We build sheet-metal and machined equipment, and sell it by catalogue to contractors who supply mountain huts, masts and building sites.
They want a battery-electric multirotor cargo drone for short lifts that don't justify a helicopter. We expect to sell 100 a year.

1. Carry 80 kg in a closed hold that takes two standard 600 × 400 mm crates, each up to 350 mm high.
2. Hover at full load for 0.22 h (13 minutes) on no more than 35 kW. Run at 88.8 V nominal, to suit our field chargers.
3. Weigh no more than 110 kg without load.
4. Keep rotor speed to 3,700 rpm, for the noise at the delivery yard.
5. Land under control, fully loaded, after any single failure of a motor or in the power supply.
6. Fly from a pad of 4.2 × 3.2 m.
7. Travel on a trailer bed of 3.5 × 1.6 m under a 1.3 m cover, with its propellers on. The crew must make it ready without tools.
8. Let the crew pack the next load away from the aircraft and exchange it without tools. Report the load's weight and balance before take-off.
9. Touch down vertically at 1 m/s, fully loaded, without permanent bending.
10. Work outdoors from -10 to +40 °C, in light rain and grit.
11. Let a person on either side, and the remote pilot, cut the motors' power.
12. Cost no more than €45,000 to make, batteries included.
13. We have no laminating shop, and any dedicated tool must pay for itself within two years.

---

## What the aircraft must lift

Four battery packs weigh 44 kg, and twelve motors 19 kg. With structure and equipment the aircraft comes to 119 kg, plus 7 kg of cable. That is 126 kg, over the 110 kg target, so I size everything for 206 kg at take-off, or 2,021 N.

## Six pairs of rotors

| Choice | Alternative | Why it loses |
|---|---|---|
| Twelve 1 m rotors in six coaxial pairs | Twelve in a flat ring | Ring radius is at least 0.5/sin 15° = 1.93 m, so it spans 4.9 m; the pad is 4.2 m |
| Six pairs | Four pairs | With one motor out, that pair and its opposite drop to half; the other two carry 1.5 times their share, against 1.25 times with six |
| Arms that fold with their cables connected | Loose arms | Twelve power plugs to open and mate on every trip |
| Drawn aluminium arm tubes | Bought carbon tubes | The same section saves 1.6 kg in all, for six costly bought pieces |

Each pair carries 337 N in hover, at an estimated 2,930 rpm. Thrust rises with about the square of speed, so 3,700 rpm gives some 1.6 times the weight. I take 556 N a pair as the arm's load.

Hover at 35 kW means 2.9 kW a motor, and 2,900 W / 307 rad/s = 9.5 N m. The motor is rated at 12 N m. At full speed it needs about 15 N m of its 20 N m peak. Direct drive needs no reducer, and two 15 × 32 × 9 bearings carry the shaft.

## Arms that fold without unplugging

The arm is a flat oval tube, 40 × 80 mm with a 1.8 mm wall. Where it leaves its socket, full thrust gives 556 N × 0.545 m = 303 N m, or 48 MPa on 6,260 mm³. The alloy yields at about 275 MPa and endures some 95 MPa of alternating stress, so strength is ample; twist sets the wall.

Two vertical pins, 60 mm apart, join each socket to its root. One is the hinge, the other a pull-out lock pin. Full thrust puts 364 N m on the joint. Knuckles 54 mm apart in height turn this into 3.4 kN per pin at each level. The hollow hinge pin bends across a 26 mm knuckle: 3,400 N × 26 mm/8 on 84 mm³ gives about 130 MPa.

Six cables pass between the pins, one above another, and a loop behind the root pays out as the arm folds. Two sensors in series confirm that the arm is out and its lock pin home. A steel stay, held by the same pin, keeps a folded arm still.

## A body that opens for its batteries

Riveted sheet is both structure and enclosure: a beam 520 mm wide over a narrower keel. The packs lift out through the top, so the canopy can't carry load. A bolted diagonal over each battery bay stiffens the open beam against twisting. Flight without these braces is forbidden: a plunger switch under each one's foot lies in the middle left arm's sensor lead, and the flight boards arm only when both are closed.

The corner roots are hollow profiles with a lid on each end, which closes them in twist. Doublers spread their screw loads into the thin webs.

## Power that survives a lost feed

Hover draws 35,000/88.8 = 394 A. Front and rear distribution shelves each take two packs and drive one motor on every arm. A fused link joins them. If one contactor drops, the other two packs feed all twelve motors at about 200 A each, under their 300 A fuses.

Each motor has its own 100 A fuse and a pair of 6 mm² cables. Either stop button, or the radio's kill output, opens both contactors.

## A hold that comes off on four pins

The 1,180 × 640 × 500 mm box hangs from four load cells, which give weight and balance. They stay on the aircraft, so the box has no wiring. Four pull-out pins release it.

## Legs sprung by a strop

Standing, each foot carries 505 N, 537 mm outside its clamp. Untied, a 45 × 1.2 mm cross tube would see 154 MPa at 1 g. A 4 mm wall would add about 3 kg to the two tubes and still see 257 MPa, close to yield, at the 4.6 g I expect from a 1 m/s touchdown. A 5 mm polyester strop between the legs takes most of the spreading force, and serves as the spring.

## Few dedicated tools

| Pieces | Material | Process |
|---|---|---|
| Frame, box, controller carriers | 5052-H32 sheet, mostly 0.5 to 1.5 mm | Laser-cut; bent where needed |
| Roots | 6063-T6 corner, 6061-T6 middle | Extruded, sawn, milled |
| Pod brackets, hangers, forks | 6061-T6 | Extruded, sawn, machined |
| Arm sockets | 7075-T6 | Milled |
| Motor plates, skid clamps | 6061-T6 | Milled |
| Cross tubes, skids | 6061-T6 tube | Bent soft, then aged |
| Controller cases, spinners, small covers and cups | ASA | Injection moulded |
| Canopy | ASA | Vacuum-formed |
| Bus hoods, fences and fuse cradles | PA12 | Powder printed |

Only covers and cups used six or twelve to an aircraft, 600 to 1,200 a year, get injection moulds. Mouldings need draft and even walls. Bent parts need reliefs at their corners. Roots and sockets are turned over to serve the other side, which saves variants.

Motors, controllers, propellers, packs, contactors, load cells and lock pins are bought.

## Build and service

1. Rivet the frame and lay its harness.
2. Fit roots, side panels, nose, tail and landing gear, then the distribution and avionics.
3. Hang the finished arms, and test motor directions before fitting propellers. Without packs and braces the flight boards can't arm, so a current-limited bench supply feeds the bars, and a computer commands the controllers over CAN.
4. Fit packs, braces, canopy and box.

Packs charge in place. To lift them out, the canopy and the brace above them come off. With the canopy off, an arm comes away with two pins and two plugs.

## Check

| Need | Verdict |
|---|---|
| 80 kg; two crates | Space met: side by side they take 800 × 600 mm of about 1,170 × 620 mm, with about 440 mm clear height. Lift to be tested |
| 0.22 h on 35 kW | **Probably missed**, to be tested. Four fifths of 9.9 kWh lasts 0.23 h at 35 kW. Ideal rotor power is about 27 kW, so propellers and drive together must reach 77 %. That is at risk: at 60 % they draw 45 kW, for 10.6 minutes. Larger, slower rotors and stronger motors must be worked out: at 60 %, 27/(0.6 × 35) = 1.29 m across, and 4 % more, 1.34 m, in the thin air of +40 °C. With the middle pods 1.88 m apart that spans 3.22 m, over the pad's 3.2 m, so the middle arms must be shorter. The corner arms must be longer to clear the legs and the middle rotors, whose axes are only 1.34 m from theirs, and pad and trailer must be checked again |
| 88.8 V | Met: 24 cells × 3.7 V |
| 110 kg | **Missed: 126 kg**. Will the buyer accept this or more? |
| 3,700 rpm | Met, as the controllers' limit |
| One motor out | To be tested |
| One supply fault | **Missed in one case:** a dead short on one shelf's bars stops six motors, and six can't hold the full load. A dropped contactor is covered only if hover holds near 35 kW; at 45 kW the link would carry 253 A through its 250 A fuses. Each shelf's bars must be split, each half with its own pack and contactor, two diagonally opposite corner motors and a middle one. Of the nine motors left, eight balance in lift and torque: 0.67 × 1.6 = 1.07 times the weight, but only 0.98 at +40 °C, where the air is 8 % thinner. The larger rotors and stronger motors must make up this lift, with a reserve for control, to be tested. Link current halves |
| Pad | Met with 1 m rotors: 3.66 × 2.88 m |
| Trailer | Met with 1 m rotors: about 3.12 × 1.43 × 1.11 m folded, with the propellers turned along the arms. Nothing built in holds them there, so the aircraft's kit has six red hook-and-loop straps, each 0.9 m long. One goes round each arm and the blades above and below it, and comes off before flight. Readying without tools is met: each arm swings out by hand and locks with a pull-out pin |
| Exchange and weighing | Weighing and tool-free pins met. **Exchange missed:** the strops close both ends, so nearly 90 kg must leave sideways over a 45 mm skid. A lifting trolley has to be worked out that bears it before the pins are drawn, with forks that reach over the skid and feet that pass the skid's ends, or it tips |
| 1 m/s touchdown | To be tested; the cross tubes see about 125 MPa at the expected 4.6 g. The skids meet the ground 150 mm inside their legs: up to 2,323 N × 150 mm on 1,490 mm³, or 234 MPa. How much of this the legs take must be worked out first |
| Weather | To be tested: foam seals, drains, and canopy slots for expansion; also the packs' capacity at -10 °C and the motors' heat at +40 °C |
| Power cut-off | Met by radio, for the pilot and from both sides. Each side has a stop button, but the way to it is a 340 mm gap between turning rotors. So a person on each side carries a short-range kill transmitter, paired with the radio's kill output; two come with each aircraft |
| €45,000 | Not costed, which must be done before release. Aluminium tubes, shared profiles and few moulds serve it |
| No laminating; tool payback | No laminating needed; payback not costed, and due with the cost for moulds, extrusion dies and canopy tool |

Two more weak spots remain. I estimate that the pods twist on their arms at 53 to 58 Hz, between hover at 49 Hz and full speed at 62 Hz, so a hard climb passes through resonance. With a motor out, four pairs stay there, at 49 × √1.25 = 55 Hz, so the arms must be stiffened until the pods twist a fifth above full speed: at 74 Hz now, lower with slower rotors. The first aircraft needs a tap test and a cautious run-up. The landing gear is also weak fore and aft, and is for vertical landings only. It needs fore-and-aft struts, since wind brings drift.

The model that follows doesn't yet have the larger rotors with their stronger motors, the split bars, the stiffer arms in their new lengths or the landing gear's struts, and the lifting trolley isn't designed. They hold up its release, and so do the costing and the buyer's answer on the weight. The kit's straps and kill transmitters aren't in the model yet either.

design.py (build123d, millimetres) builds the pieces and their assembly, and ends with product, the parts list, where each made piece names the folder of its shop programs. Its other words: bodies: what moves as one, the first standing still; joins: how the copies of a body hold; joints: a tree, each at 0 in the pose drawn; stops: copies that meet at the end of a range; cables: drawn only; order: each copy with the way it comes from, and how far; show: about six seconds of the product at work; set: formed after fitting; carries: the load of its use; yearly: how many are made in a year; spec: the ratings, loads, sizes and flows of such a product; drives: what moves each axis; tools: tool points with their payload; balances: it walks, flies, swims or balances; tolerances: datums, sizes and fits that matter, by piece. Part 1 of 6:

FILE: design.py
"""Twelve-rotor electric cargo drone. +X is the nose; heights are counted from the plane of the arms."""
import math
from functools import cache

from build123d import *


# ---- Rotor layout
ARM_PLANE = 895  # above the floor
ROTOR_D, ROTOR_PITCH, ROTOR_Z, ROTOR_RPM = 1000, 406, 149, 3700  # a pitch of 16 inches
CORNER_X, CORNER_Y, MIDDLE_Y, CORNER_ANGLE = 1332, 790, 940, 45
ARM_REACH = 655  # from the hinge pins to the rotor axis
BLADE = [(15, 46, 18, 0), (45, 50, 17, 0), (72, 58, 13, 0), (110, 70, 11, 0), (160, 73, 9.5, 0), (220, 73, 8, 0), (280, 71, 7, 0), (340, 65, 6, 0),
         (400, 54, 4.6, 1), (450, 40, 3.4, 4), (480, 28, 2.5, 8), (ROTOR_D / 2 - 1, 13, 1.5, 12)]  # radius, chord, thickness, lead of the chord's middle
BLADE_TWIST, BLADE_FULL, BLADE_CAMBER = 24, 105, 0.04  # the steepest angle, and the radius where the camber is full; the angle is reached 20 before it
HUB_D, HUB_H, HUB_BORE, HUB_CIRCLE = 56, 20, 10, 36  # 4 x M6 propeller seat
SEAT_D, SEAT_FLANGE_D, SEAT_FLANGE_H, SEAT_SPIGOT, PILOT_D, PILOT_H = 48, 58, 3.8, 9, 20, 3
SEAT_POCKET_D, SEAT_POCKET_CIRCLE, SEAT_RECESS = 12, 34, 8  # lightening holes between the screws, and the depth of the pilot's bore
CLAMP_H, CLAMP_BOSS_D, CLAMP_BOSS_H, CLAMP_SPIGOT = 4, 12, 15, 6
OGIVE_R, OGIVE_H, OGIVE_Z, MOULD_WALL = 70, 114, 100, 1.2  # the spinner is part of this ellipsoid
SKIRT_Z, SPINNER_Z, BLADE_SLOT_W, BLADE_SLOT_H, SPINNER_LIP = 118, 133, 63, 32, 1.2
WELL_D, INNER_R = 10, 0.6  # the well of the spinner's screw, and inside corners of mouldings

# ---- Motor, heights from its base
MOTOR_Z, MOTOR_D, MOTOR_H, MOTOR_HUB_H, MOTOR_CIRCLE = 56, 148, 58, 72, 50
STATOR_D, STATOR_BORE, STATOR_Z, STATOR_H, STATOR_TEETH, MAGNETS, AIR_GAP, MAGNET_T = 134, 92, 17, 25, 36, 42, 0.6, 3.4
SHAFT_D, BEARING_D, BEARING_W, BEARING_Z, BEARING_TUBE_D = 15, 32, 9, (5, 35), 40  # two 6002 bearings
MOTOR_VENT_R = 52  # the phase leads leave through one of the base's vents

# ---- Pod
PLATE_L, PLATE_W, PLATE_T, PLATE_R, PLATE_HOLE = 66, 66, 5, 16, 34
LUG_L, LUG_W, LUG_H, LUG_X, LUG_BOLT_Z = 14, 8, 10.5, 24, 45.5
RIDGE_W, BRACKET_WALL, BRACKET_FROM, BRACKET_TO = 30, 2.3, -34, 50
RIDGE_STOCK, RIDGE_FOOT, RIDGE_HOLLOW, LEAD_IN = 0.4, 40, 24, 0.6  # the ridges are extruded full and milled to size, down to their foot
CABLE_SLOT_L, CABLE_SLOT_H, CABLE_SLOT_R, CABLE_SLOT_X, TRIM_T, TRIM_LIP = 40, 28, 10, 0, 1, 3  # between the motor plates' lugs, where it leaves the arm stiff in twist
CAP_T, CAP_PLUG, CAP_VENT = 2, 4, (24, 14, 19)  # vent: width, height, offset
CASE_ANGLE, CASE_AT = 33, (-41, 66)  # the controller cases stand in a V
CASE_L, CASE_W, CASE_H, CASE_R, CASE_BEVEL, CASE_DRAFT, CASE_WALL = 152, 104, 44, 10, 8, 3, 1.4
CASE_VENT, CASE_VENT_X, CASE_SCREW_X, CASE_SCREW_Y, CASE_CHANNEL = (30, 42), 27, 30, 47, 8
LOUVRES_X, LOUVRE_W, LOUVRE_H = (-57, -43, -14, 0, 14, 43, 57), 8, 33  # above and below the fins, so that the downwash runs along them
CARRIER_INNER_BOLT, CARRIER_OUTER_BOLT, CARRIER_TAB_H, CARRIER_LEG_X, CARRIER_LEG_FROM = -137, 40, 36, 33, 28
CARRIER_EAR_W, CARRIER_EAR_R, CARRIER_EAR_HOLE = 10, 3, 3.4  # one ear on each of the pod bracket's ridges, in line with the motor plate's lugs
SPACER_D, SPACER_HOLE, SPACERS = 10, 10.1, {CARRIER_INNER_BOLT: 40, CARRIER_OUTER_BOLT: 45}  # their lengths; they keep the carriers' bolts from crushing the tube
ESC_L, ESC_W, ESC_TRAY, ESC_H, ESC_SCREW, ESC_PORT = 118, 60, 10, 32, (54, 24), (70, 36, 12)  # port: length, width, offset
CARRIER_WINDOW, CARRIER_WINDOW_AT = (24, 36, 6), (-41, 0)  # a lightening hole, which the controller covers
BANK_X, BANK_HOLE = 8, 12  # the capacitors under the cover, and the hole for their leads
COVER_Y, COVER_W, COVER_L, COVER_H, COVER_RIDGE, COVER_SCREW = 75.5, 57, 70, 38, (12, 56, 20), 40.5  # ridge: width, length, offset

# ---- Arm and folding joint
TUBE_W, TUBE_H, TUBE_WALL, BOND = 40, 80, 1.8, 0.2  # a flat oval tube, whose wall is set by the pod's twisting mode; the glue line takes up its tolerance
PIN_D, PIN_Y, KNUCKLE_R = 10, 30, 10
KNUCKLE_GAP, RAW_GAP = 0.1, 0.8  # round the socket's milled knuckles, and round the root's, which stay as extruded
FOLD, MIDDLE_FOLD, REAR_FOLD, REAR_STOW = 130, 80, 86, 54  # all arms fold toward the tail
KNUCKLE_FROM, KNUCKLE_TO, KNUCKLE_PLAY, KNUCKLE_LEAD = 14, 40, 0.15, 1
SOCKET_H, SOCKET_FLANGE, SOCKET_L, SOCKET_WALL, SOCKET_FLOOR, SOCKET_FLARE, SOCKET_BOLT = 100, 23, 110, 1.7, 16, 5, 58
SOCKET_FILLET = 10.5
CABLE_WAY, CABLE_MOUTH = (28, 64, 11), 1.5  # through socket and root, with a bevel where the leads bend
LEVELS = {"upper": (26, 17, 9), "lower": (-9, -18, -26)}  # where each motor's plus, minus and CAN cross the hinge
FEED_D, BRANCH_D, PHASE_D, BUS_D, LEAD_D = 9, 5.5, 5, 4, 3  # silicone wire of 25 mm2, and of 6 mm2 with and without a braided sleeve; four-core cable; twin lead, sensor lead or a motor's CAN pair
BUSH_D, BUSH_L = 12, 20
ROOT_H, ROOT_WALL, CORNER_WALL, ROOT_FACE, ROOT_PAD, CORNER_PAD, ROOT_PAD_L = 104, 3, 3.5, 6, 9, 7, 56
CORNER_BOLTS, MIDDLE_BOLTS, ROOT_BOLT_Z, ROOT_WINDOW_D, SENSOR_Z = (8, 24, 40), (10, 36), 39, 46, 42  # bolts: from the pad's free end
BLEND_R, BLEND_L = 30, 14  # a corner root's flank sweeps into the side panel
PIN_HEAD_D, PIN_HEAD_H, PIN_GROOVE_D, PIN_TAIL = 15, 3, 8, 4
PIN_BORE = 6  # the hinge pin is hollow
PORTS, PORT_BOSS, PORT_THREAD = ((-205, 1), (-150, 1), (-150, -1), (-85, -1)), 12, 13  # screw ports in a corner root: x, and which flank
PAD_GAP, PAD_GAP_X, MIDDLE_GAP_X = 56, (-236, -212), -96  # the pads are cut away between their rows of screws
ROOT_WEB_X = -56  # the cross web at which a corner root's lids end
ROOT_SEAL, ROOT_SEAL_X = (28, 105, 15), {"corner": ROOT_WEB_X - CORNER_WALL, "middle": -24}  # a foam block, and the outer face of each pair
STOW_AT, STOW_BOSS, STOW_HOLE = (-85, 21), 17.5, 10.5  # takes the lock pin of a folded front arm
EAR_REACH, EAR_BASE = (19.5, 22.5), 20  # the middle root's fold stop, from the hinge pin
STAY_AT, STAY_T, STAY_W, FRONT_STAY_W = (17, -20), 2.5, 15, 20  # under the socket
STAY_EYE, STAY_PIVOT, STAY_SHOULDER, STAY_THREAD = 10.4, 8, 6, 9
PIN_SENSOR, PIN_SENSOR_SCREW, PIN_SENSOR_THREAD, LOCK_GRIP = (10, 48, 8), 10, 9, 110  # under the root

# ---- Beam and keel
PLATE, SHEET, STRAP, PANEL, SKIN, FOIL = 3.0, 1.5, 1.2, 1.0, 0.8, 0.5  # sheet gauges; each is bent with its own thickness as radius
EDGE_BREAK, ROLLED_BREAK = 0.2, 0.15  # on the cut edges of sheet that a hand meets
CLINCH_M3, CLINCH_M4, CLINCH_M6, CLINCH_M8, STANDOFF_HOLE = 4.2, 5.4, 8.7, 10.5, 4.2  # holes for self-clinching nuts and standoffs
BEAM_HALF, BEAM_TOP, BEAM_BOTTOM, BEAM_JOINT = 260, 78, -80, 846
NOSE = [(976, BEAM_HALF, 250), (1061, 162, 40), (1081, 0, 1150)]  # corners of the plan, with their radii
KEEL_HALF, KEEL_END, KEEL_BOTTOM, KEEL_FLANGE = 192, 758, -237, 24
INSIDE, FLOOR_TOP, ROOT_TOP = KEEL_HALF - PANEL, KEEL_BOTTOM + PANEL + FOIL, ROOT_H / 2 + PANEL  # the last over a corner root's lid
ROOT_PLATE_X, ROOT_PLATE_FLANGE, ROOT_PLATE_EDGE = (768, 836), 20, 9
SPLICE, SPLICE_X, SPLICE_RIVET_X, SPLICE_RIVETS_Y = (55, 64, 20), 833.5, 816, (203, 222)
LOOM_HOLE, DUCT_HOLE_X, DUCT_IN_X, LOOM_UP, LOOM_DOWN, CROSSING_Y = 40, 597, 78, 19, -28, 70  # where the motors' leads pass through sheet
LINK_Z = 32  # the link between the two shelves runs along the middle of the beam
RECEPTACLE_AT = {"near": (495, -4), "far": (-495, 32), "middle": (84, 12)}  # x and z in both frame sides, seen from the shelf that feeds them
PLUG_W, PLUG_T, PLUG_SEAT, PLUG_BACK, RECEPTACLE_SCREW, RECEPTACLE_TAIL = 30, 16, 6, 40, 16, 5.5  # a motor's plug and its receptacle, from the frame side's inside
SIDE_SLOT, SIDE_SLOTS_X = (108, 112, 25), (166, 288, 410)  # lightening holes behind the side panel
FLANGE, BAY_X, RIVET_HOLE, COATED_RIVET_HOLE = 22, 560, 4.1, 4.2  # the last leaves room for powder
BULKHEAD_RIVETS_Z, FLOOR_RIVETS_X, FLOOR_RIVET_Y, FOOT_RIVET_Y = (30, -30, -125, -205), (260, 450, 600, 715), 178, 100
LIP, LIP_RIVETS_X, LIP_END, LIP_RELIEF = 20, (80, 160, 240, 320, 400, 480, 590), 680, 2.5  # the side panels' inner edges
TOP_RIVETS_X = (15, 120, 200, 280, 360, 440, 525, 640)  # more rivets in the upper lip, which the arms' lift presses lengthwise
DOUBLER_L = 56  # behind each pad of a corner root
PEG_D, PEG_L, PEG_SEAT, PEG_PLAY, PEG_Z = 3, 6, 3.5, 0.3, 18  # two self-clinching pilot pins locate each doubler
BRACKETS_X, BRACKET_W, BRACKET_OUT, BRACKET_H, BRACKET_RIVETS_Z = (174, 422, 645), 58, 60, 150, (-105, -190)
CUPS_X, CUP_D, CUP_HOLE, CUP_DEPTH, CUP_WALL, CUP_FLOOR, CUP_BORE = (-690, 312, 690), 88, 80, 14, 2, 3, 16.2
AERIAL_AT, AERIAL_D, AERIAL_L = (-794, 249), 12, 98
CHARGE_AT, CHARGE_W, CHARGE_HOLE, CHARGE_SCREW = (-95, -185), 50, 34, 19
DECK_FLANGE, DECK_FLANGE_HALF, DECK_RIVET_Y, SENSOR_X, SENSOR_HOLE, SENSOR_SCREW = 22, 104, 80, 915, 44, 34
DECK_WINDOW, DECK_SLOT, DECK_SLOT_X = [(884, 52, 15), (1052, 52, 15), (1040, 152, 30), (966, 236, 130), (884, 236, 15)], (78, 250, 25), 821
BRACE_AT, BRACE_ANGLE, BRACE_W, BRACE_H, BRACE_EDGE = (62, 202), 40.5, 26, 17, 9  # a diagonal over each battery bay, from a screw of its foot
BRACE_HOLES = [(-20, 0), (0, 0), (613, -13), (602, 43)]  # along and across it: two for the left side panel, one for the right, one for the bay bulkhead
BRACE_FLANGES = (10, 37, 587)  # where the one and the other start, and where both end, short of the frame sides
CONTACT_D, CONTACT_H, CONTACT_HOLE = 10, 8, 3.4  # the switch under a brace's foot, and the hole for its plunger
SEAM_GAP = 0.3  # between sheets that meet edge to edge; every outside seam of beam and keel, and the gaps round the roots, get a bead of sealant

# ---- Canopy
CANOPY_T, CANOPY_SLOPE, CANOPY_BLEND, CANOPY_FOOT_R = 1.1, 40, 45, 10
CANOPY = [(0, 124, 98), (300, 124, 98), (480, 124, 98), (600, 124, 98), (700, 124, 97), (800, 128, 91), (880, 136, 80), (950, 148, 61), (1000, 154, 41),
          (1040, 152, 18), (1080, 140, -12)]  # x, half width of the crown, its height
CANOPY_SCREWS_X, CANOPY_SCREW_Y = (174, 520, 580, 868), 248
CANOPY_HOLE, CANOPY_GROWTH = 5, 3  # 45 K move the plastic's end holes 2.6 against the frame
GASKET_W, GASKET_T, GASKET_GAP = 18, 1.5, 1  # foam tape under the flange

# ---- Landing gear
GEAR_D, GEAR_X, GEAR_TOP, GEAR_HALF, GEAR_SPLAY = 45, 825, -118, 389, 22
ARCH_WALL, SKID_WALL = 1.2, 1.0
ARCH_R, SKID_R, GEAR_SEAM, GEAR_TIE = 180, 150, 495, 98  # seam: along the leg from its corner; tie: below the seam
LEG_L = (ARM_PLANE + GEAR_TOP - GEAR_D / 2) / math.cos(math.radians(GEAR_SPLAY))
SPIGOT_UP, SPIGOT_DOWN, SPIGOT_BORE, SPIGOT_COLLAR, SPIGOT_RIVETS = 80, 115, 38, 2, (35, 65)
SPIGOT_RELIEF, SPIGOT_RELIEF_L = 40, 160  # it is bored out from above, and stays thick round the jaw bolt
SKID_RIVET = 50  # below the seam
SADDLE_W, SADDLE_T, SADDLE_SCREW, SADDLE_GAP, SKID_CAP_H = 84, 14, 34, 0.5, 12
SADDLE_BOSS, SADDLE_RIB, SADDLE_STRUT, SADDLE_SHOULDER, SADDLE_R = (25, 20), 9, 6, 24, 7  # boss: depth, height
EYE_OUT, JAW_W, JAW_GAP, TIE_D, THIMBLE_D, SPLICE_D, SPLICE_L = 17, 13, 7.5, 5, 16, 9, 60
TIE_SPRING = 2  # each leg is bent so many degrees wider than it stands, and so keeps its tie taut with 300 N

# ---- Cargo box and its hangers
BOX_L, BOX_W, BOX_H, BOX_TOP, BOX_SEAM, BOX_LIP, BOX_GAP = 1180, 640, 500, -253, 392, 16, 1
FLAP_Y, FLAP_HINGE_X = -269, 277
DOOR_HINGE_Z, LATCH_X, LATCH_CAM = 168, -30, 62  # heights from the middle of the box
LATCH_HOLE, LATCH_FLATS, LATCH_DEPTH, LATCH_SQUARE = 22.5, 20.2, 12, 8  # the standard cut-out and spindle of a quarter-turn latch
KEEPER_L, KEEPER_W, KEEPER_IN, KEEPER_SLOT, KEEPER_RAMP = 100, 30, 2, (84, 6.5), (12, 36, 3.5)  # ramp: from, to, rise
LEAF_L, LEAF_W, LEAF_T, HINGE_R, LEAF_RIVET = 56, 26, 1.4, 2.8, (16, 17)
HANDLE_X, HANDLE_Z, HANDLE_L, HANDLE_OUT, HANDLE_D, HANDLE_R = 493, 85, 100, 30, 10, 15
BOX_BEAM_W, BOX_BEAM_H, DOOR_STRIP, DOOR_WRAP, DOOR_PLAY = 80, 20, (30, 14, 432), 10, 0.8
RAILS_X, RAIL_W, RAIL_H, RAIL_FOOT, SILL_Y, SILL_W = (82, 246, 410), 30, 30, 12, -255, 40  # the frame under the floor
STRAP_Y, STRAP_SLOT = 200, (32, 6)
HANDLE_PLATE, FLAP_REST, FLAP_REST_Y, BOX_FOOT = (160, 44, 22), (10, 30, 12), -292, (60, 26, 3)
HANGER_X, HANGER_Y, HANGER_W, HANGER_TOP, HANGER_ARM, HANGER_BOLTS_Z = 548, 243, 40, -84, -142, (-94, -152)
HANGER_ARM_T, CELL_SCREW = 8, 12
GROMMET_X, GROMMET_Z, GROMMET_HOLE = 503, -160, 8  # for the load cells' leads
CARGO_PIN_Z, TONGUE_W, EAR_T, FORK_W, FORK_BASE, FORK_SCREW = -226, 20, 8.25, 40, (76, 5), 29
TONGUE_R, TONGUE_FLOAT, GUIDE_D, GUIDE_L, GUIDE_UP = 12, 1.5, 4, 40, 5  # each tongue floats this far both ways in its fork, between two guide pins

# ---- Supply and avionics
PACK_L, PACK_W, PACK_H, PACK_X, PACK_Y, PACK_FOOT_X, PACK_FOOT_D, PACK_EDGE = 300, 165, 150, 260, 89, 75, 116, 4
TRAY_LIP, TRAY_LEAN, TRAY_SIDE_LIP, POST_D, POST_LEAD, PAD_T, BAR_L, BAR_W, BAR_H = 28, 20, 212, 12, 1.5, 4, 160, 36, 16
SHELF_X, SHELF_L, SHELF_TOP, SHELF_RIVETS_X, SHELF_LIP = 648, 168, -112, (-62, 62), 14
BUS_L, BUS_W, BUS_T, BUS_PITCH, BUS_WAYS, BUS_POST_Y, BUS_POST_H, PLUS_X, MINUS_X = 238, 20, 2, 24, 9, 112, 22, 56, 8
HOOD_H, HOOD_WALL, HOOD_ROOM, HOOD_SLOT, HOOD_FOOT, HOOD_SCREW_Y, HOOD_RIB = 64, 1.2, 3, 11, 3, 60, 5
FUSE_W, FUSE_H, LUG_T, LUG_REACH, LUG_TOP, FUSE_BUSH_T = 20, 20, 2, 14, 16, 2
CRADLE_H, CRADLE_WALL, PRINT_PLAY = 8, 1.5, 0.25
SHELF_VENT, SHELF_VENT_PITCH, SHELF_VENTS = (60, 10), 16, 12
CONTACTOR_AT, CONVERTER_AT, FUSES_AT, RESISTOR_AT = (-46, -52, 36), (-46, 48, 50), (-46, -140, 22), (18, -143, 22)  # x, y, half the distance of its two screws
HUB_AT, HUB_EDGE, HUB_PITCH = (-43, 142), 29, 10.5
HUB_SIDES = {(1, 0): ("precharge", "contactor", "arm 1", "arm 2", "arm 3"), (0, 1): ("packs", "lamp", "radar", "own bus", "other bus"),
             (-1, 0): ("supply", None, "cell 1", None, "cell 2"), (0, -1): ("motor 1", "motor 2", "motor 3", "motor 4", "motor 5")}
HUB_PLUGS = {name: (i * HUB_EDGE + abs(j) * (k - 2) * HUB_PITCH, j * HUB_EDGE + abs(i) * (k - 2) * HUB_PITCH) for (i, j), names in HUB_SIDES.items() for k, name in enumerate(names) if name}
HUB_PLUGS["motor 6"] = (2 * HUB_PITCH - 2, 8 - HUB_EDGE)
AVIONICS_L, AVIONICS_W, AVIONICS_RIVET_Y = 154, 340, 150
DAMPER_D, DAMPER_H, DAMPER_HOLE, DAMPER_AT, FLIGHT_TRAY = 16, 15, 7, (64, 50), (150, 122)
BOARD_L, BOARD_W, BOARD_T, BOARD_R, BOARD_HOLE, BOARD_INSET, STANDOFF_H = 70, 70, 1.6, 3, 3.2, 4, 8
FLIGHT_PLUGS = {"supply": (-12, 28), "own bus": (28, 18), "other bus": (28, 0), "satellite": (28, -18), "radio": (-12, -28)}
INTERLOCK_PLUGS = {"supply": (27, 14), "coil": (27, -10), "own stop": (4, 27), "other stop": (4, -27), "board": (-27, 12), "radio": (-27, -10)}
FLIGHT_BOARD_X, INTERLOCK_Y, RADIO_AT = 38, 108, (0, -116, 42)

LOW, HIGH = (Align.CENTER, Align.CENTER, Align.MIN), (Align.CENTER, Align.CENTER, Align.MAX)
BOTH = (1, -1)
FACE, SOCKET_FACE = KNUCKLE_R + KNUCKLE_GAP, KNUCKLE_R + RAW_GAP  # from the pins to the root's face, and to the socket's
SEAT_Z, HUB_Z = MOTOR_Z + MOTOR_HUB_H, ROTOR_Z - HUB_H / 2
CLAMP_Z = HUB_Z + HUB_H
PLATE_Z = MOTOR_Z - PLATE_T
BRACKET_HALF = TUBE_W / 2 + BOND + BRACKET_WALL
BORE = (TUBE_W + 2 * BOND, TUBE_H + 2 * BOND)
CORNER_HINGE = (CORNER_X - ARM_REACH * math.cos(math.radians(CORNER_ANGLE)), CORNER_Y - ARM_REACH * math.sin(math.radians(CORNER_ANGLE)))
BOX_Z = BOX_TOP - BOX_H / 2


def sin(angle):
    return math.sin(math.radians(angle))


def cos(angle):
    return math.cos(math.radians(angle))


def tan(angle):
    return math.tan(math.radians(angle))


def both(values):
    return [s * v for v in values for s in BOTH]


def four(x, y):
    return [(i * x, j * y) for i in BOTH for j in BOTH]


def on(point, normal):
    """The place of a fastener whose head bears at the point and looks along the normal."""
    return Location(Plane(origin=point, z_dir=normal))


def outline(corners):
    """A face through corners (x, y) or (x, y, radius)."""
    spots, runs = [Vector(c[0], c[1]) for c in corners], []
    for k, spot in enumerate(spots):
        radius = corners[k][2] if len(corners[k]) > 2 else 0
        back, ahead = (spots[k - 1] - spot).normalized(), (spots[(k + 1) % len(spots)] - spot).normalized()
        half = math.acos(max(-1, min(1, back.dot(ahead)))) / 2
        reach = radius / math.tan(half)
        runs.append([spot + back * reach, spot + (back + ahead).normalized() * (radius / math.sin(half) - radius), spot + ahead * reach] if radius else [spot])
    edges = []
    for run, after in zip(runs, runs[1:] + runs[:1]):
        if len(run) == 3:
            edges.append(Edge.make_three_point_arc(*run))
        if (after[0] - run[-1]).length > 1e-6:
            edges.append(Edge.make_line(run[-1], after[0]))
    face = Face(Wire(edges))
    return face if face.normal_at().Z > 0 else -face


def beside(path, t):
    """The line that runs t to the left of a path of corners (x, y) or (x, y, radius)."""
    spots = [Vector(p[0], p[1]) for p in path]
    lefts = [Vector(-(b - a).Y, (b - a).X).normalized() for a, b in zip(spots, spots[1:])]
    line = []
    for point, spot, a, b in zip(path, spots, lefts[:1] + lefts, lefts + lefts[-1:]):
        moved = spot + (a + b) * (t / (1 + a.dot(b)))
        line.append((moved.X, moved.Y, *[r - math.copysign(t, a.cross(b).Z) for r in point[2:]]))
    return line


def folded(path, t):
    """The section of a bent sheet that lies to the left of the path. Bends have the inner radius t, unless a corner gives its own."""
    corners = [path[0]]
    for a, b, c in zip(path, path[1:], path[2:]):
        left = (b[0] - a[0]) * (c[1] - b[1]) > (b[1] - a[1]) * (c[0] - b[0])
        corners.append(b if len(b) > 2 else (*b, 2 * t if left else t))
    corners.append(path[-1])
    return outline(corners + beside(corners, t)[::-1])


def flange(a, b, height, t, lean=0):
    """A flange that stands up from a sheet on the XY plane. Its outside runs from a to b, with the sheet on the left."""
    a, b = Vector(*a), Vector(*b)
    along = (b - a).normalized()
    across = Plane(origin=a, x_dir=Vector(along.Y, -along.X), z_dir=-along)
    return Solid.extrude(across * folded([(-3 * t, 0), (0, 0), (height * tan(lean), height)], t), b - a)


def pan(length, width, height, t):
    """The four flanges of a pan, which stop short of its corners."""
    x, y, short = length / 2, width / 2, 3 * t
    return [flange(a, b, height, t) for a, b in (((short - x, -y), (x - short, -y)), ((x, short - y), (x, y - short)), ((x - short, y), (short - x, y)), ((-x, y - short), (-x, short - y)))]


def edges_broken(sheet, t, edge):
    """A sheet piece with a chamfer on both corners of its cut edges, except at round holes. With edge = 0 it is as the laser leaves it."""
    if not edge:
        return sheet
    with BuildPart() as piece:
        add(sheet)
        cut_faces = piece.faces().filter_by(lambda face: 2 * face.area < t * sum(e.length for e in face.edges()))
        rims = [e for face in cut_faces if not any(e.is_closed for e in face.edges()) for e in face.edges()]
        chamfer([e for e in rims if rims.count(e) == 1], edge)
    return piece.part


def oval(width, height):
    """A flat oval, standing."""
    return outline([(x, y, width / 2) for x, y in ((width / 2, -height / 2), (width / 2, height / 2), (-width / 2, height / 2), (-width / 2, -height / 2))])


def bores(points, way, diameter, depth):
    """Holes that start at the points and run along the way."""
    return [Solid.make_cylinder(diameter / 2, depth, Plane(origin=p, z_dir=way)) for p in points]


def mouth(plane, width, height, r, depth):
    """The bevel round an opening with round corners. The plane lies on the face, and looks out of it."""
    with BuildPart() as bevel:
        for z, grow in ((-depth, 0), (0, depth)):
            with BuildSketch(plane.offset(z)):
                add(outline([(i * (width / 2 + grow), j * (height / 2 + grow), r + grow) for i, j in ((1, -1), (1, 1), (-1, 1), (-1, -1))]))
        loft(ruled=True)
    return bevel.part


# ======================================================================== Rotor

def blade_section(radius, chord, thickness, lead, hand):
    """A cambered aerofoil across the blade; its leading edge is high, on the side that the blade moves to."""
    angle = min(math.degrees(math.atan(ROTOR_PITCH / (2 * math.pi * radius))), BLADE_TWIST * min(1, (radius - BLADE[0][0]) / (BLADE_FULL - BLADE[0][0] - 20)))
    camber, points = BLADE_CAMBER * chord * min(1, radius / BLADE_FULL) ** 3, []
    for turn in range(0, 360, 24):
        s = chord / 2 * cos(turn)
        h = thickness / 2 * sin(turn) * (1 + 0.4 * cos(turn) * min(1, radius / BLADE_FULL)) + camber * (sin(turn) ** 2 - 0.5)
        points.append(Vector(radius, hand * (s * cos(angle) - h * sin(angle) + lead), s * sin(angle) + h * cos(angle)))
    return Wire([Edge.make_spline(points, periodic=True, parameters=list(range(len(points) + 1)))])


def propeller(hand):
    """Carbon propeller that lifts when it turns anticlockwise (hand 1) or clockwise (hand -1), seen from above."""
    blade = Solid.make_loft([blade_section(*row, hand) for row in BLADE])
    with BuildPart() as prop:
        Cylinder(HUB_D / 2, HUB_H)
        with PolarLocations(0, 2):
            add(blade)
        Cylinder(HUB_BORE / 2, 2 * HUB_H, mode=Mode.SUBTRACT)
        with PolarLocations(HUB_CIRCLE / 2, 4, 45):
            Cylinder(3.3, 2 * HUB_H, mode=Mode.SUBTRACT)
    return prop.part


@cache
def make_propeller_cw():
    return propeller(-1)


@cache
def make_propeller_ccw():
    return propeller(1)


SPIGOT_D = HUB_BORE - 0.06
SEAT_OUTSIDE = [(SPIGOT_D / 2 - 0.5, HUB_Z - SEAT_Z + SEAT_SPIGOT), (SPIGOT_D / 2, HUB_Z - SEAT_Z + SEAT_SPIGOT - 0.5), (SPIGOT_D / 2, HUB_Z - SEAT_Z),
                (SEAT_D / 2 - 0.5, HUB_Z - SEAT_Z), (SEAT_D / 2, HUB_Z - SEAT_Z - 0.5), (SEAT_D / 2, SEAT_FLANGE_H), (SEAT_FLANGE_D / 2, SEAT_FLANGE_H), (SEAT_FLANGE_D / 2, 0)]
SEAT_INSIDE = [(PILOT_D / 2 + 0.5, 0), (PILOT_D / 2, 0.5), (PILOT_D / 2, SEAT_RECESS)]


@cache
def make_propeller_seat():
    """Centres the propeller on the pilot of the motor's bell, and carries the spinner plate."""
    with BuildPart() as seat:
        with BuildSketch(Plane.XZ):
            add(outline([(0, SEAT_OUTSIDE[0][1]), *SEAT_OUTSIDE, *SEAT_INSIDE, (0, SEAT_INSIDE[-1][1])]))
        revolve(axis=Axis.Z)
        with PolarLocations(HUB_CIRCLE / 2, 4, 45):
            Hole(3.3)
        with PolarLocations(SEAT_POCKET_CIRCLE / 2, 4):
            Hole(SEAT_POCKET_D / 2)
    return seat.part


CLAMP_ABOVE = [(CLAMP_BOSS_D / 2 - 0.5, CLAMP_H + CLAMP_BOSS_H), (CLAMP_BOSS_D / 2, CLAMP_H + CLAMP_BOSS_H - 0.5), (CLAMP_BOSS_D / 2, CLAMP_H), (SEAT_D / 2, CLAMP_H), (SEAT_D / 2, 0)]
CLAMP_BELOW = [(SPIGOT_D / 2, 0), (SPIGOT_D / 2, 0.5 - CLAMP_SPIGOT), (SPIGOT_D / 2 - 0.5, -CLAMP_SPIGOT)]
CLAMP_THREAD, CLAMP_DRILL = 10, 13


def tapped(point, way, d, pitch, thread, drilled):
    """A blind tapped hole, with the tap drill's hole and point beyond the thread."""
    core = (d - pitch) / 2
    section = outline([(0, 0), (d / 2, 0), (d / 2, thread), (core, thread), (core, drilled), (0, drilled + core / tan(59))])
    return Plane(origin=point, z_dir=way) * Solid.revolve(Plane.XZ * section, 360, Axis.Z)


@cache
def make_propeller_clamp():
    """Spreads the load of the four screws over the hub; the spinner's screw goes into its boss."""
    with BuildPart() as clamp:
        with BuildSketch(Plane.XZ):
            add(outline([(0, CLAMP_ABOVE[0][1]), *CLAMP_ABOVE, *CLAMP_BELOW, (0, -CLAMP_SPIGOT)]))
        revolve(axis=Axis.Z)
        with PolarLocations(HUB_CIRCLE / 2, 4, 45):
            Hole(3.3)
        add(tapped((0, 0, CLAMP_H + CLAMP_BOSS_H), (0, 0, -1), 4, 0.7, CLAMP_THREAD, CLAMP_DRILL), mode=Mode.SUBTRACT)
    return clamp.part


def ogive(wall, low, high=OGIVE_Z + OGIVE_H + 1):
    """The spinner's form, a wall inside its skin, between two heights; z = 0 is the joint of spinner and plate."""
    with BuildPart() as form:
        with BuildSketch(Plane.XZ):
            with Locations((0, OGIVE_Z - SPINNER_Z)):
                Ellipse(OGIVE_R - wall, OGIVE_H - wall)
            with Locations((0, low - SPINNER_Z)):
                Rectangle(OGIVE_R + 1, high - low, align=Align.MIN, mode=Mode.INTERSECT)
        revolve(axis=Axis.Z)
    return form.part


WELL_Z = CLAMP_Z + CLAMP_H + CLAMP_BOSS_H - SPINNER_Z
WELL_H = OGIVE_Z + OGIVE_H - SPINNER_Z - WELL_Z


@cache
def spinner_room():
    with BuildPart() as room:
        add(ogive(MOULD_WALL, SPINNER_Z))
        with Locations((0, 0, WELL_Z)):
            Cone(WELL_D / 2 + MOULD_WALL, WELL_D / 2 + MOULD_WALL + WELL_H * tan(1), WELL_H + 1, align=LOW, mode=Mode.SUBTRACT)
        fillet(room.edges().sort_by(Axis.Z)[-1], INNER_R)
    return room.part


@cache
def blade_slots():
    with BuildPart() as slots:
        with BuildSketch(Plane.YZ):
            half = BLADE_SLOT_W / 2
            add(outline([(-half - 2, -1), (half + 2, -1), (half, BLADE_SLOT_H, 4), (-half, BLADE_SLOT_H, 4)]))
        extrude(amount=OGIVE_R + 2, both=True)
    return slots.part


@cache
def make_spinner():
    with BuildPart() as spinner:
        add(ogive(0, SPINNER_Z))
        add(spinner_room(), mode=Mode.SUBTRACT)
        with Locations((0, 0, WELL_Z + MOULD_WALL)):
            Cone(WELL_D / 2, WELL_D / 2 + WELL_H * tan(1), WELL_H, align=LOW, mode=Mode.SUBTRACT)
        Cylinder(2.25, 2 * (WELL_Z + 2 * MOULD_WALL), mode=Mode.SUBTRACT)
        add(blade_slots(), mode=Mode.SUBTRACT)
    return spinner.part


@cache
def spinner_plate_room():
    with BuildPart() as room:
        add(ogive(MOULD_WALL, SKIRT_Z, SPINNER_Z - MOULD_WALL))
        fillet(room.edges().sort_by(Axis.Z)[-1], INNER_R)
    return room.part


@cache
def make_spinner_plate():
    """Closes the spinner under the blades, and centres it. It is bonded to the propeller seat's flange."""
    lip = (OGIVE_R - MOULD_WALL) * math.sqrt(1 - ((SPINNER_Z + SPINNER_LIP - OGIVE_Z) / (OGIVE_H - MOULD_WALL)) ** 2) - 0.25
    with BuildPart() as plate:
        add(ogive(0, SKIRT_Z, SPINNER_Z))
        add(spinner_plate_room(), mode=Mode.SUBTRACT)
        with BuildSketch():
            Circle(lip)
            Circle(lip - SPINNER_LIP, mode=Mode.SUBTRACT)
        extrude(amount=SPINNER_LIP)
        Cylinder(SEAT_D / 2 + 0.2, 4 * MOULD_WALL, mode=Mode.SUBTRACT)
    return plate.part


# ======================================================================== Motor, a bought outrunner

@cache
def make_motor_base():
    top = BEARING_Z[1] + BEARING_W
    with BuildPart() as base:
        with BuildSketch():
            Circle(MOTOR_D / 2)
            with PolarLocations(MOTOR_VENT_R, 4, 45):
                SlotOverall(36, 18, rotation=90, mode=Mode.SUBTRACT)  # cooling air comes in here
        extrude(amount=3)
        with BuildSketch():
            Circle(MOTOR_D / 2)
            Circle(MOTOR_D / 2 - 2, mode=Mode.SUBTRACT)
            Circle(MOTOR_CIRCLE / 2 + 7)
        extrude(amount=10)
        Cylinder(BEARING_TUBE_D / 2, top, align=LOW)
        with BuildSketch(Plane.XY.offset(STATOR_Z)):  # the spider that carries the stator
            Circle(STATOR_BORE / 2)
            with PolarLocations((STATOR_BORE + BEARING_TUBE_D) / 4, 8):
                Circle(10, mode=Mode.SUBTRACT)
        extrude(amount=STATOR_H)
        Cylinder(BEARING_D / 2 - 2, top, align=LOW, mode=Mode.SUBTRACT)
        Cylinder(BEARING_D / 2, BEARING_Z[0] + BEARING_W, align=LOW, mode=Mode.SUBTRACT)
        with Locations((0, 0, BEARING_Z[1])):
            Cylinder(BEARING_D / 2, BEARING_W, align=LOW, mode=Mode.SUBTRACT)
        with PolarLocations(MOTOR_CIRCLE / 2, 4):
            Cylinder(3, 10, align=LOW, mode=Mode.SUBTRACT)
    return base.part


@cache
def make_motor_stator():
    with BuildPart() as stator:
        with Locations((0, 0, STATOR_Z + STATOR_H / 2)):
            Cylinder(STATOR_D / 2, STATOR_H)  # the laminations
            Cylinder(STATOR_D / 2 - 2, STATOR_H + 10)  # the coils stand out at both ends
            Cylinder(STATOR_BORE / 2, 2 * STATOR_H, mode=Mode.SUBTRACT)
            with PolarLocations(STATOR_D / 2, STATOR_TEETH):
                Box(32, 1.6, 2 * STATOR_H, mode=Mode.SUBTRACT)
    return stator.part


@cache
def make_motor_bearing():
    with BuildPart() as bearing:
        Cylinder(BEARING_D / 2, BEARING_W, align=LOW)
        Cylinder(SHAFT_D / 2, BEARING_W, align=LOW, mode=Mode.SUBTRACT)
        with BuildSketch(Plane.XY, Plane.XY.offset(BEARING_W - 0.5)):  # the seals lie back between the rings
            Circle(BEARING_D / 2 - 2.5)
            Circle(SHAFT_D / 2 + 2.7, mode=Mode.SUBTRACT)
        extrude(amount=0.5, mode=Mode.SUBTRACT)
    return bearing.part


MAGNET_R = STATOR_D / 2 + AIR_GAP


@cache
def make_motor_magnets():
    with BuildPart() as magnets:
        with BuildSketch(Plane.XY.offset(STATOR_Z)):
            Circle(MAGNET_R + MAGNET_T)
            Circle(MAGNET_R, mode=Mode.SUBTRACT)
            with PolarLocations(MAGNET_R, MAGNETS):
                Rectangle(MAGNET_T * 1.5, 1.2, mode=Mode.SUBTRACT)
        extrude(amount=STATOR_H)
    return magnets.part


@cache
def make_motor_bell():
    rim, inside, shaft, pilot = MOTOR_D / 2, MAGNET_R + MAGNET_T, SHAFT_D / 2 - 0.02, PILOT_D / 2 - 0.02
    upper, lower = BEARING_Z[1] + BEARING_W + 0.05, BEARING_Z[0] - 0.05  # a shoulder and a retainer take the thrust either way
    with BuildPart() as bell:
        with BuildSketch(Plane.XZ):
            add(outline([(0, 1.5), (shaft + 2.5, 1.5), (shaft + 2.5, lower), (shaft, lower), (shaft, upper), (shaft + 2.5, upper), (shaft + 2.5, MOTOR_H - 3),
                         (inside - 2, MOTOR_H - 3), (inside, MOTOR_H - 8), (inside, 11), (rim, 11), (rim, MOTOR_H - 2), (rim - 2, MOTOR_H), (HUB_D / 2 - 2, MOTOR_H),
                         (HUB_D / 2 - 2, MOTOR_HUB_H), (pilot, MOTOR_HUB_H), (pilot, MOTOR_HUB_H + PILOT_H), (0, MOTOR_HUB_H + PILOT_H)]))
        revolve(axis=Axis.Z)
        with Locations((0, 0, MOTOR_H)), PolarLocations(rim - 27, 8):
            Cylinder(14, 8, mode=Mode.SUBTRACT)  # the spokes between these work as a fan
        with Locations((0, 0, MOTOR_HUB_H)), PolarLocations(HUB_CIRCLE / 2, 4, 45):
            Cylinder(3, 13, align=HIGH, mode=Mode.SUBTRACT)
    return bell.part


# ======================================================================== Pod

LUG_Y = RIDGE_W / 2 + 0.05 + LUG_W / 2
CARRIER_EAR_BOLTS = [(CARRIER_OUTER_BOLT, z) for z in both([LUG_BOLT_Z])]


@cache
def make_motor_plate():
    """Screwed to the motor first; its four lugs then straddle the pod bracket's ridge."""
    with BuildPart() as plate:
        with BuildSketch():
            RectangleRounded(PLATE_L, PLATE_W, PLATE_R)
            Circle(PLATE_HOLE / 2, mode=Mode.SUBTRACT)
        extrude(amount=PLATE_T)
        with BuildSketch():
            with Locations(*four(LUG_X, LUG_Y)):
                RectangleRounded(LUG_L, LUG_W, 1)
        extrude(amount=-LUG_H)
        with Locations(Plane.XY.reverse()), PolarLocations(MOTOR_CIRCLE / 2, 4):
            CounterSinkHole(3.3, 6.72, counter_sink_angle=90)
        starts = [(x, 0, LUG_BOLT_Z - PLATE_Z) for x in both([LUG_X])]
        add(bores(starts, (0, 1, 0), 5.5, PLATE_W) + bores(starts, (0, -1, 0), 5, PLATE_W), mode=Mode.SUBTRACT)
    return plate.part


def bracket_section():
    with BuildSketch() as hollows:
        Rectangle(RIDGE_HOLLOW, 2 * (PLATE_Z - BRACKET_WALL))
        add(oval(2 * BRACKET_HALF, BORE[1] + 2 * BRACKET_WALL), mode=Mode.SUBTRACT)
        fillet(vertices(), 1)
    with BuildSketch() as section:
        add(oval(2 * BRACKET_HALF, BORE[1] + 2 * BRACKET_WALL))
        RectangleRounded(RIDGE_W + 2 * RIDGE_STOCK, 2 * (PLATE_Z + RIDGE_STOCK), RIDGE_STOCK)
        add([oval(*BORE), hollows.sketch], mode=Mode.SUBTRACT)
    return section.sketch


def cable_slot():
    """The window in both sides of the arm, through which the leads reach the controllers."""
    with BuildPart() as slot:
        with BuildSketch(Plane.XZ):
            with Locations((CABLE_SLOT_X, 0)):
                RectangleRounded(CABLE_SLOT_L, CABLE_SLOT_H, CABLE_SLOT_R)
        extrude(amount=TUBE_W, both=True)
    return slot.part


@cache
def make_pod_bracket():
    """A length of profile, bonded over the tube's end; the spacer of the outer bolt pins it there."""
    half, top = RIDGE_W / 2, PLATE_Z
    with BuildPart() as bracket:
        extrude(Plane.YZ.offset(BRACKET_FROM) * bracket_section(), amount=BRACKET_TO - BRACKET_FROM)
        with BuildSketch(Plane.YZ.offset(BRACKET_FROM)):  # what is milled off each ridge
            ridge = [(half + 1, RIDGE_FOOT), (half, RIDGE_FOOT), (half, top - LEAD_IN), (half - LEAD_IN, top)]
            with PolarLocations(0, 2):
                add(outline([*ridge, *[(-x, y) for x, y in ridge[::-1]], (-half - 1, top + 1), (half + 1, top + 1)]))
        extrude(amount=BRACKET_TO - BRACKET_FROM, mode=Mode.SUBTRACT)
        add(mouth(Plane.YZ.offset(BRACKET_FROM).reverse(), *BORE, BORE[0] / 2, LEAD_IN), mode=Mode.SUBTRACT)
        add(cable_slot(), mode=Mode.SUBTRACT)
        add(bores([(x, -TUBE_W, z) for x, z in four(LUG_X, LUG_BOLT_Z)], (0, 1, 0), 5.3, 2 * TUBE_W), mode=Mode.SUBTRACT)
        add(bores([(CARRIER_OUTER_BOLT, -TUBE_W, 0)], (0, 1, 0), SPACER_HOLE, 2 * TUBE_W), mode=Mode.SUBTRACT)
        add(bores([(x, -TUBE_W, z) for x, z in CARRIER_EAR_BOLTS], (0, 1, 0), CARRIER_EAR_HOLE, 2 * TUBE_W), mode=Mode.SUBTRACT)
    return bracket.part

@cache
def make_pod_cap():
    """Closes the tube; its two vents let water out."""
    plug_w, plug_h = TUBE_W - 2 * TUBE_WALL - 0.3, TUBE_H - 2 * TUBE_WALL - 0.3
    with BuildPart() as cap:
        with BuildSketch():
            add(oval(2 * BRACKET_HALF, TUBE_H + 2 * (BOND + BRACKET_WALL)))
            with Locations((0, CAP_VENT[2]), (0, -CAP_VENT[2])):
                RectangleRounded(*CAP_VENT[:2], 5, mode=Mode.SUBTRACT)
        extrude(amount=CAP_T)
        with BuildSketch():
            add(oval(plug_w, plug_h))
            add(oval(plug_w - 3, plug_h - 3), mode=Mode.SUBTRACT)
        extrude(amount=-CAP_PLUG, taper=1)
        fillet(cap.faces().filter_by(Plane.XY).filter_by_position(Axis.Z, -0.1, 0.1).sort_by(SortBy.AREA)[-1].outer_wire().edges(), INNER_R)
    return cap.part


CASE_PLANE = Plane(origin=(*CASE_AT, 0), x_dir=(cos(CASE_ANGLE), sin(CASE_ANGLE), 0), z_dir=(-sin(CASE_ANGLE), cos(CASE_ANGLE), 0))
COVER_PLANE = Plane(origin=(CARRIER_LEG_X, COVER_Y, 0), x_dir=(0, 1, 0), z_dir=(1, 0, 0))
ESC_SCREWS = four(*ESC_SCREW)


@cache
def make_controller_carrier(edge=EDGE_BREAK):
    """A bent strap from the tube's side out to the controller and back to the pod bracket. Two ears, clamped to the bracket's ridges, keep it from swinging up and down."""
    tube_side, bracket_side, ridge_side = TUBE_W / 2 + STRAP, BRACKET_HALF + STRAP, RIDGE_W / 2 + STRAP
    knee = CASE_AT[0] - (CASE_AT[1] - tube_side) / tan(CASE_ANGLE)
    peak = CASE_AT[1] + (CARRIER_LEG_X - CASE_AT[0]) * tan(CASE_ANGLE)
    with BuildPart() as carrier:
        with BuildSketch():
            add(folded([(BRACKET_TO, ridge_side), (CARRIER_LEG_X, ridge_side), (CARRIER_LEG_X, peak), (knee, tube_side), (CARRIER_INNER_BOLT - 9, tube_side)], STRAP))
        extrude(amount=CASE_W / 2, both=True)
        with BuildSketch(Plane.YZ):  # the ears pass between the bracket's oval and the motor plates
            RectangleRounded(2 * CARRIER_LEG_FROM, 2 * LUG_BOLT_Z - CARRIER_EAR_W, CARRIER_EAR_R)
            with Locations(*[(0, z) for z in both([LUG_BOLT_Z + CARRIER_EAR_W])]):
                RectangleRounded(2 * CARRIER_LEG_FROM, CARRIER_EAR_W, CARRIER_EAR_R)
        extrude(amount=BRACKET_TO, mode=Mode.SUBTRACT)
        with BuildSketch():  # the outer tab, between the ears
            add(folded([(BRACKET_TO, bracket_side), (CARRIER_LEG_X, bracket_side), (CARRIER_LEG_X, CARRIER_LEG_FROM)], STRAP))
        extrude(amount=CARRIER_TAB_H / 2, both=True)
        with Locations(*[(0, 0, z) for z in both([(CARRIER_TAB_H + CASE_W) / 2])]):  # the inner tab is as narrow
            with Locations(CASE_PLANE.location * Pos(-CASE_L / 2 - 35, 0, 0) * Rot(-90, 0, 0)):
                Box(74, 70, CASE_W, mode=Mode.SUBTRACT)
        add(bores([(x, 15, 0) for x in (CARRIER_INNER_BOLT, CARRIER_OUTER_BOLT)], (0, 1, 0), 5.5, 12), mode=Mode.SUBTRACT)
        add(bores([(x, 0, z) for x, z in CARRIER_EAR_BOLTS], (0, 1, 0), CARRIER_EAR_HOLE, RIDGE_W), mode=Mode.SUBTRACT)
        with BuildSketch(CASE_PLANE):
            with Locations((ESC_PORT[2], 0)):
                RectangleRounded(ESC_PORT[0] + 2, ESC_PORT[1] + 2, 3)
            with Locations(CARRIER_WINDOW_AT):
                RectangleRounded(*CARRIER_WINDOW)
            with Locations(*ESC_SCREWS):
                Circle(1.7)
            with Locations(*four(CASE_SCREW_X, CASE_SCREW_Y)):
                Circle(CLINCH_M3 / 2)
        extrude(amount=-STRAP, mode=Mode.SUBTRACT)
        with BuildSketch(COVER_PLANE):
            with Locations((0, COVER_SCREW), (0, -COVER_SCREW)):
                Circle(CLINCH_M3 / 2)
            with Locations((-COVER_W / 4, 0)):
                Circle(BANK_HOLE / 2)
        extrude(amount=-STRAP, mode=Mode.SUBTRACT)
    return edges_broken(carrier.part, STRAP, edge)


def case_form(wall):
    """The controller case's body, a wall inside its skin, with four channels for its screws."""
    lean, shoulder = tan(CASE_DRAFT), CASE_H - CASE_BEVEL
    with BuildPart() as form:
        for z, inset in ((0, wall), (shoulder - 0.4 * wall, wall + lean * (shoulder - 0.4 * wall)), (CASE_H - wall, 0.4 * wall + lean * shoulder + CASE_BEVEL)):
            with BuildSketch(Plane.XY.offset(z)):
                RectangleRounded(CASE_L - 2 * inset, CASE_W - 2 * inset, CASE_R + 2 - inset)
        loft(ruled=True)
        with BuildSketch(Plane.XY.offset(-1 if wall else CASE_WALL)):
            with Locations(*four(CASE_SCREW_X, CASE_SCREW_Y + 6)):
                SlotOverall(CASE_CHANNEL + 12 + 2 * wall, CASE_CHANNEL + 2 * wall, rotation=90)
        extrude(amount=CASE_H + 2, taper=-1, mode=Mode.SUBTRACT)
    return form.part


@cache
def case_room():
    with BuildPart() as room:
        add(case_form(CASE_WALL))
        fillet([edge for edge in room.edges() if edge.bounding_box().max.Z > 0.01], INNER_R)
    return room.part


@cache
def case_louvres():
    """Slots in both long walls. They are open at the rim, so that the core forms them."""
    foot = LOUVRE_W / 2 + LOUVRE_H * tan(CASE_DRAFT)
    with BuildPart() as louvres:
        with BuildSketch(Plane.XZ):
            with Locations(*[(x, 0) for x in LOUVRES_X]):
                add(outline([(-foot, 0), (foot, 0), (LOUVRE_W / 2, LOUVRE_H, 2), (-LOUVRE_W / 2, LOUVRE_H, 2)]))
        extrude(amount=CASE_W, both=True)
        add(case_form(0), mode=Mode.INTERSECT)
    return louvres.part


@cache
def make_controller_case():
    with BuildPart() as case:
        add(case_form(0))
        add(case_room(), mode=Mode.SUBTRACT)
        add(case_louvres(), mode=Mode.SUBTRACT)
        with BuildSketch(Plane.XY.offset(CASE_H)):
            with Locations((CASE_VENT_X, 0), (-CASE_VENT_X, 0)):
                RectangleRounded(*CASE_VENT, 2)
        extrude(amount=-CASE_WALL, mode=Mode.SUBTRACT)
        with Locations(*four(CASE_SCREW_X, CASE_SCREW_Y)):
            Cylinder(1.7, CASE_WALL, align=LOW, mode=Mode.SUBTRACT)
    return case.part


def cover_form(wall):
    """The capacitor cover's wedge, a wall inside its skin."""
    width, length, offset = COVER_RIDGE
    slope = (offset - width / 2 + COVER_W / 2) / COVER_H
    back, top = wall * math.hypot(1, slope), COVER_H - wall
    with BuildPart() as form:
        for z in (0, top):
            low = -COVER_W / 2 + slope * z + back
            high = COVER_W / 2 + (offset + width / 2 - COVER_W / 2) * z / COVER_H - wall
            with BuildSketch(Plane.XY.offset(z)):
                with Locations(((low + high) / 2, 0)):
                    RectangleRounded(high - low, COVER_L + (length - COVER_L) * z / COVER_H - 2 * wall, 4 - wall)
        loft(ruled=True)
    return form.part


@cache
def cover_room():
    with BuildPart() as room:
        add(cover_form(MOULD_WALL))
        fillet(room.edges().group_by(Axis.Z)[-1], INNER_R)
    return room.part


@cache
def make_capacitor_cover():
    with BuildPart() as cover:
        add(cover_form(0))
        with BuildSketch():
            SlotCenterToCenter(2 * COVER_SCREW, 10, rotation=90)
        extrude(amount=MOULD_WALL)
        add(cover_room(), mode=Mode.SUBTRACT)
        with Locations((0, COVER_SCREW), (0, -COVER_SCREW)):
            Cylinder(1.7, MOULD_WALL, align=LOW, mode=Mode.SUBTRACT)
    return cover.part


@cache
def make_capacitor_bank():
    with BuildPart() as bank:
        Box(20, 52, 2, align=LOW)
        with Locations((0, 0, 10.5)):
            Cylinder(9, 48, rotation=(90, 0, 0))
    return bank.part


@cache
def make_controller_tray():
    with BuildPart() as tray:
        with BuildSketch():
            RectangleRounded(ESC_L, ESC_W, 3)
        extrude(amount=ESC_TRAY)
        with Locations((0, 0, ESC_TRAY)):
            Box(ESC_L - 4, ESC_W - 4, 5, align=HIGH, mode=Mode.SUBTRACT)
        with Locations((ESC_PORT[2], 0, 0)):  # the phases plug in here; the supply and CAN leads are potted in, and are drawn into the arm with their plug before the carrier is bolted on
            Box(*ESC_PORT[:2], 4, align=HIGH)
        with Locations(*ESC_SCREWS):
            Cylinder(1.5, 5, align=LOW, mode=Mode.SUBTRACT)
    return tray.part


@cache
def make_controller_board():
    with BuildPart() as board:
        with Locations((0, 0, ESC_TRAY - 5)):
            Box(ESC_L - 5, ESC_W - 5, 1.6, align=LOW)
            with GridLocations(16, 26, 6, 2):
                Box(10, 12, 5, align=LOW)  # the bridge's transistors bear on the heat sink
    return board.part


@cache
def make_controller_heat_sink():
    with BuildPart() as sink:
        with BuildSketch(Plane.XY.offset(ESC_TRAY)):
            RectangleRounded(ESC_L, ESC_W, 3)
        extrude(amount=3)
        with Locations((0, 0, ESC_TRAY)), GridLocations(11, 1, 11, 1):
            Box(1.5, ESC_W, ESC_H - ESC_TRAY, align=LOW)
    return sink.part


# ======================================================================== Arm and folding joint

TUBE_FROM = SOCKET_FLOOR - ARM_REACH
TUBE_BOLTS = (SOCKET_BOLT - ARM_REACH, CARRIER_INNER_BOLT, CARRIER_OUTER_BOLT)


def tube_section():
    return oval(TUBE_W, TUBE_H) - oval(TUBE_W - 2 * TUBE_WALL, TUBE_H - 2 * TUBE_WALL)


@cache
def make_arm_tube():
    with BuildPart() as tube:
        with BuildSketch(Plane.YZ.offset(TUBE_FROM)):
            add(oval(TUBE_W, TUBE_H))
            add(oval(TUBE_W - 2 * TUBE_WALL, TUBE_H - 2 * TUBE_WALL), mode=Mode.SUBTRACT)
        extrude(amount=BRACKET_TO - TUBE_FROM)
        add(cable_slot(), mode=Mode.SUBTRACT)
        add(bores([(TUBE_BOLTS[0], -TUBE_W, 0)], (0, 1, 0), 5.3, 2 * TUBE_W), mode=Mode.SUBTRACT)
        add(bores([(x, -TUBE_W, 0) for x in SPACERS], (0, 1, 0), SPACER_HOLE, 2 * TUBE_W), mode=Mode.SUBTRACT)
    return tube.part


def knuckles(side, fillet, face):
    """The corners round both knuckles of the half that lies on that side of the pins. The socket's meet the milled floors of the root's slots: by a tip when the arm is open, by a flank when it is folded."""
    lean = FOLD - 90
    half = [(KNUCKLE_R / sin(lean), PIN_Y, fillet), (-KNUCKLE_R, PIN_Y + KNUCKLE_R * tan(45 + lean / 2), KNUCKLE_R), (-KNUCKLE_R, PIN_Y - KNUCKLE_R, KNUCKLE_R), (face, PIN_Y - KNUCKLE_R, 0)]
    return [(side * x, y, r) for x, y, r in half] + [(side * x, -y, r) for x, y, r in half[::-1]]


def cable_way(start, length):
    with BuildPart() as way:
        with BuildSketch(Plane.YZ.offset(start)):
            RectangleRounded(*CABLE_WAY)
        extrude(amount=length)
    return way.part


SLEEVE = (BORE[0] + 2 * SOCKET_WALL, BORE[1] + 2 * SOCKET_WALL)
SOCKET_KNUCKLES = knuckles(1, SOCKET_FILLET, SOCKET_FACE)
SOCKET_BORES = ((PIN_Y, BUSH_D), (-PIN_Y, PIN_D))
STAY_TAPS = [((*STAY_AT, z * SOCKET_H / 2), (0, 0, -z), 6, STAY_THREAD + 1.5, STAY_THREAD + 4) for z in BOTH]


@cache
def make_arm_socket():
    """The arm's half of the joint. The bushed side takes the hinge pin, the other the lock pin, and stops the arm where the pin's point finds its holes. Turned over, it serves the other side."""
    with BuildPart() as socket:
        with BuildSketch():
            add(outline([(SOCKET_FLANGE, PIN_Y), *SOCKET_KNUCKLES, (SOCKET_FLANGE, -PIN_Y)]))
        extrude(amount=SOCKET_H / 2, both=True)
        with Locations((SOCKET_FACE, 0, 0)):  # room for the root's knuckles
            Box(3 * KNUCKLE_R, 3 * PIN_Y, 2 * (KNUCKLE_FROM + KNUCKLE_PLAY), align=(Align.MAX, Align.CENTER, Align.CENTER), mode=Mode.SUBTRACT)
            with Locations(*[(0, 0, z) for z in both([KNUCKLE_TO - KNUCKLE_PLAY + 10])]):
                Box(3 * KNUCKLE_R, 3 * PIN_Y, 20, align=(Align.MAX, Align.CENTER, Align.CENTER), mode=Mode.SUBTRACT)
        with BuildSketch(Plane.YZ.offset(SOCKET_FLANGE)):
            add(oval(*SLEEVE))
        extrude(amount=SOCKET_L - SOCKET_FLANGE)
        fillet([e for e in socket.edges() if abs(e.center().X - SOCKET_FLANGE) < 0.01 and abs(e.center().Y) < SLEEVE[0] / 2 + 0.1 and abs(e.center().Z) < SLEEVE[1] / 2 + 0.1], SOCKET_FLARE)
        with BuildSketch(Plane.YZ.offset(SOCKET_FLOOR)):
            add(oval(*BORE))
        extrude(amount=SOCKET_L, mode=Mode.SUBTRACT)
        add(cable_way(0, SOCKET_L), mode=Mode.SUBTRACT)
        add([mouth(Plane.YZ.offset(SOCKET_L), *BORE, BORE[0] / 2, LEAD_IN), mouth(Plane.YZ.offset(SOCKET_FACE).reverse(), *CABLE_WAY, CABLE_MOUTH)], mode=Mode.SUBTRACT)
        for y, d in SOCKET_BORES:
            with Locations(*[on((0, y, z * (KNUCKLE_TO - KNUCKLE_PLAY)), (0, 0, z)) for z in BOTH]):
                CounterSinkHole(d / 2, d / 2 + LEAD_IN, depth=KNUCKLE_TO, counter_sink_angle=90)
        add([tapped(at, way, d, 1, thread, drilled) for at, way, d, thread, drilled in STAY_TAPS], mode=Mode.SUBTRACT)
        add(bores([(SOCKET_BOLT, -TUBE_W, 0)], (0, 1, 0), 5.3, 2 * TUBE_W), mode=Mode.SUBTRACT)
    return socket.part


PIN_SENSOR_X = -FACE - ROOT_FACE / 2
PIN_SENSOR_TAPS = [((PIN_SENSOR_X, y, z * ROOT_H / 2), (0, 0, -z), 3, PIN_SENSOR_THREAD, PIN_SENSOR_THREAD + 2) for y in both([PIN_SENSOR_SCREW]) for z in BOTH]


def root_cuts(depth):
    """What is cut from both kinds of root: flared slots for the socket's knuckles, pin holes, the cable way and the seats of the two sensors."""
    half, middle = (KNUCKLE_TO - KNUCKLE_FROM) / 2, (KNUCKLE_TO + KNUCKLE_FROM) / 2
    edge = [(-FACE, half), (KNUCKLE_R - KNUCKLE_LEAD, half), (KNUCKLE_R + 1, half + KNUCKLE_LEAD + 1)]
    slots = [Solid.extrude(Plane.XZ.offset(-2 * PIN_Y) * Pos(0, z) * outline(edge + [(x, -y) for x, y in edge[::-1]]), (0, -4 * PIN_Y, 0)) for z in both([middle])]
    pins = bores([(0, y, -ROOT_H) for y in both([PIN_Y])], (0, 0, 1), PIN_D, 2 * ROOT_H)
    sensors = bores([(0, 0, SENSOR_Z)], (-1, 0, 0), 8, FACE + ROOT_FACE + 1) + [tapped(at, way, d, 0.5, thread, drilled) for at, way, d, thread, drilled in PIN_SENSOR_TAPS]
    return slots + pins + sensors + [cable_way(-depth, depth).solid(), mouth(Plane.YZ.offset(-FACE), *CABLE_WAY, CABLE_MOUTH).solid()]


def at_corner(x, y):
    """A point of the beam's plan, seen from the front left hinge."""
    x, y = x - CORNER_HINGE[0], y - CORNER_HINGE[1]
    return (x * cos(CORNER_ANGLE) + y * sin(CORNER_ANGLE), y * cos(CORNER_ANGLE) - x * sin(CORNER_ANGLE))


END_INSIDE = KEEL_END - STRAP
SIDE_KINK = CORNER_HINGE[0] - (CORNER_HINGE[1] - INSIDE + PIN_Y / cos(CORNER_ANGLE)) / tan(CORNER_ANGLE)  # where the root's flanks meet frame side and end bulkhead
END_KINK = CORNER_HINGE[1] - (CORNER_HINGE[0] - END_INSIDE) * tan(CORNER_ANGLE) - PIN_Y / cos(CORNER_ANGLE)
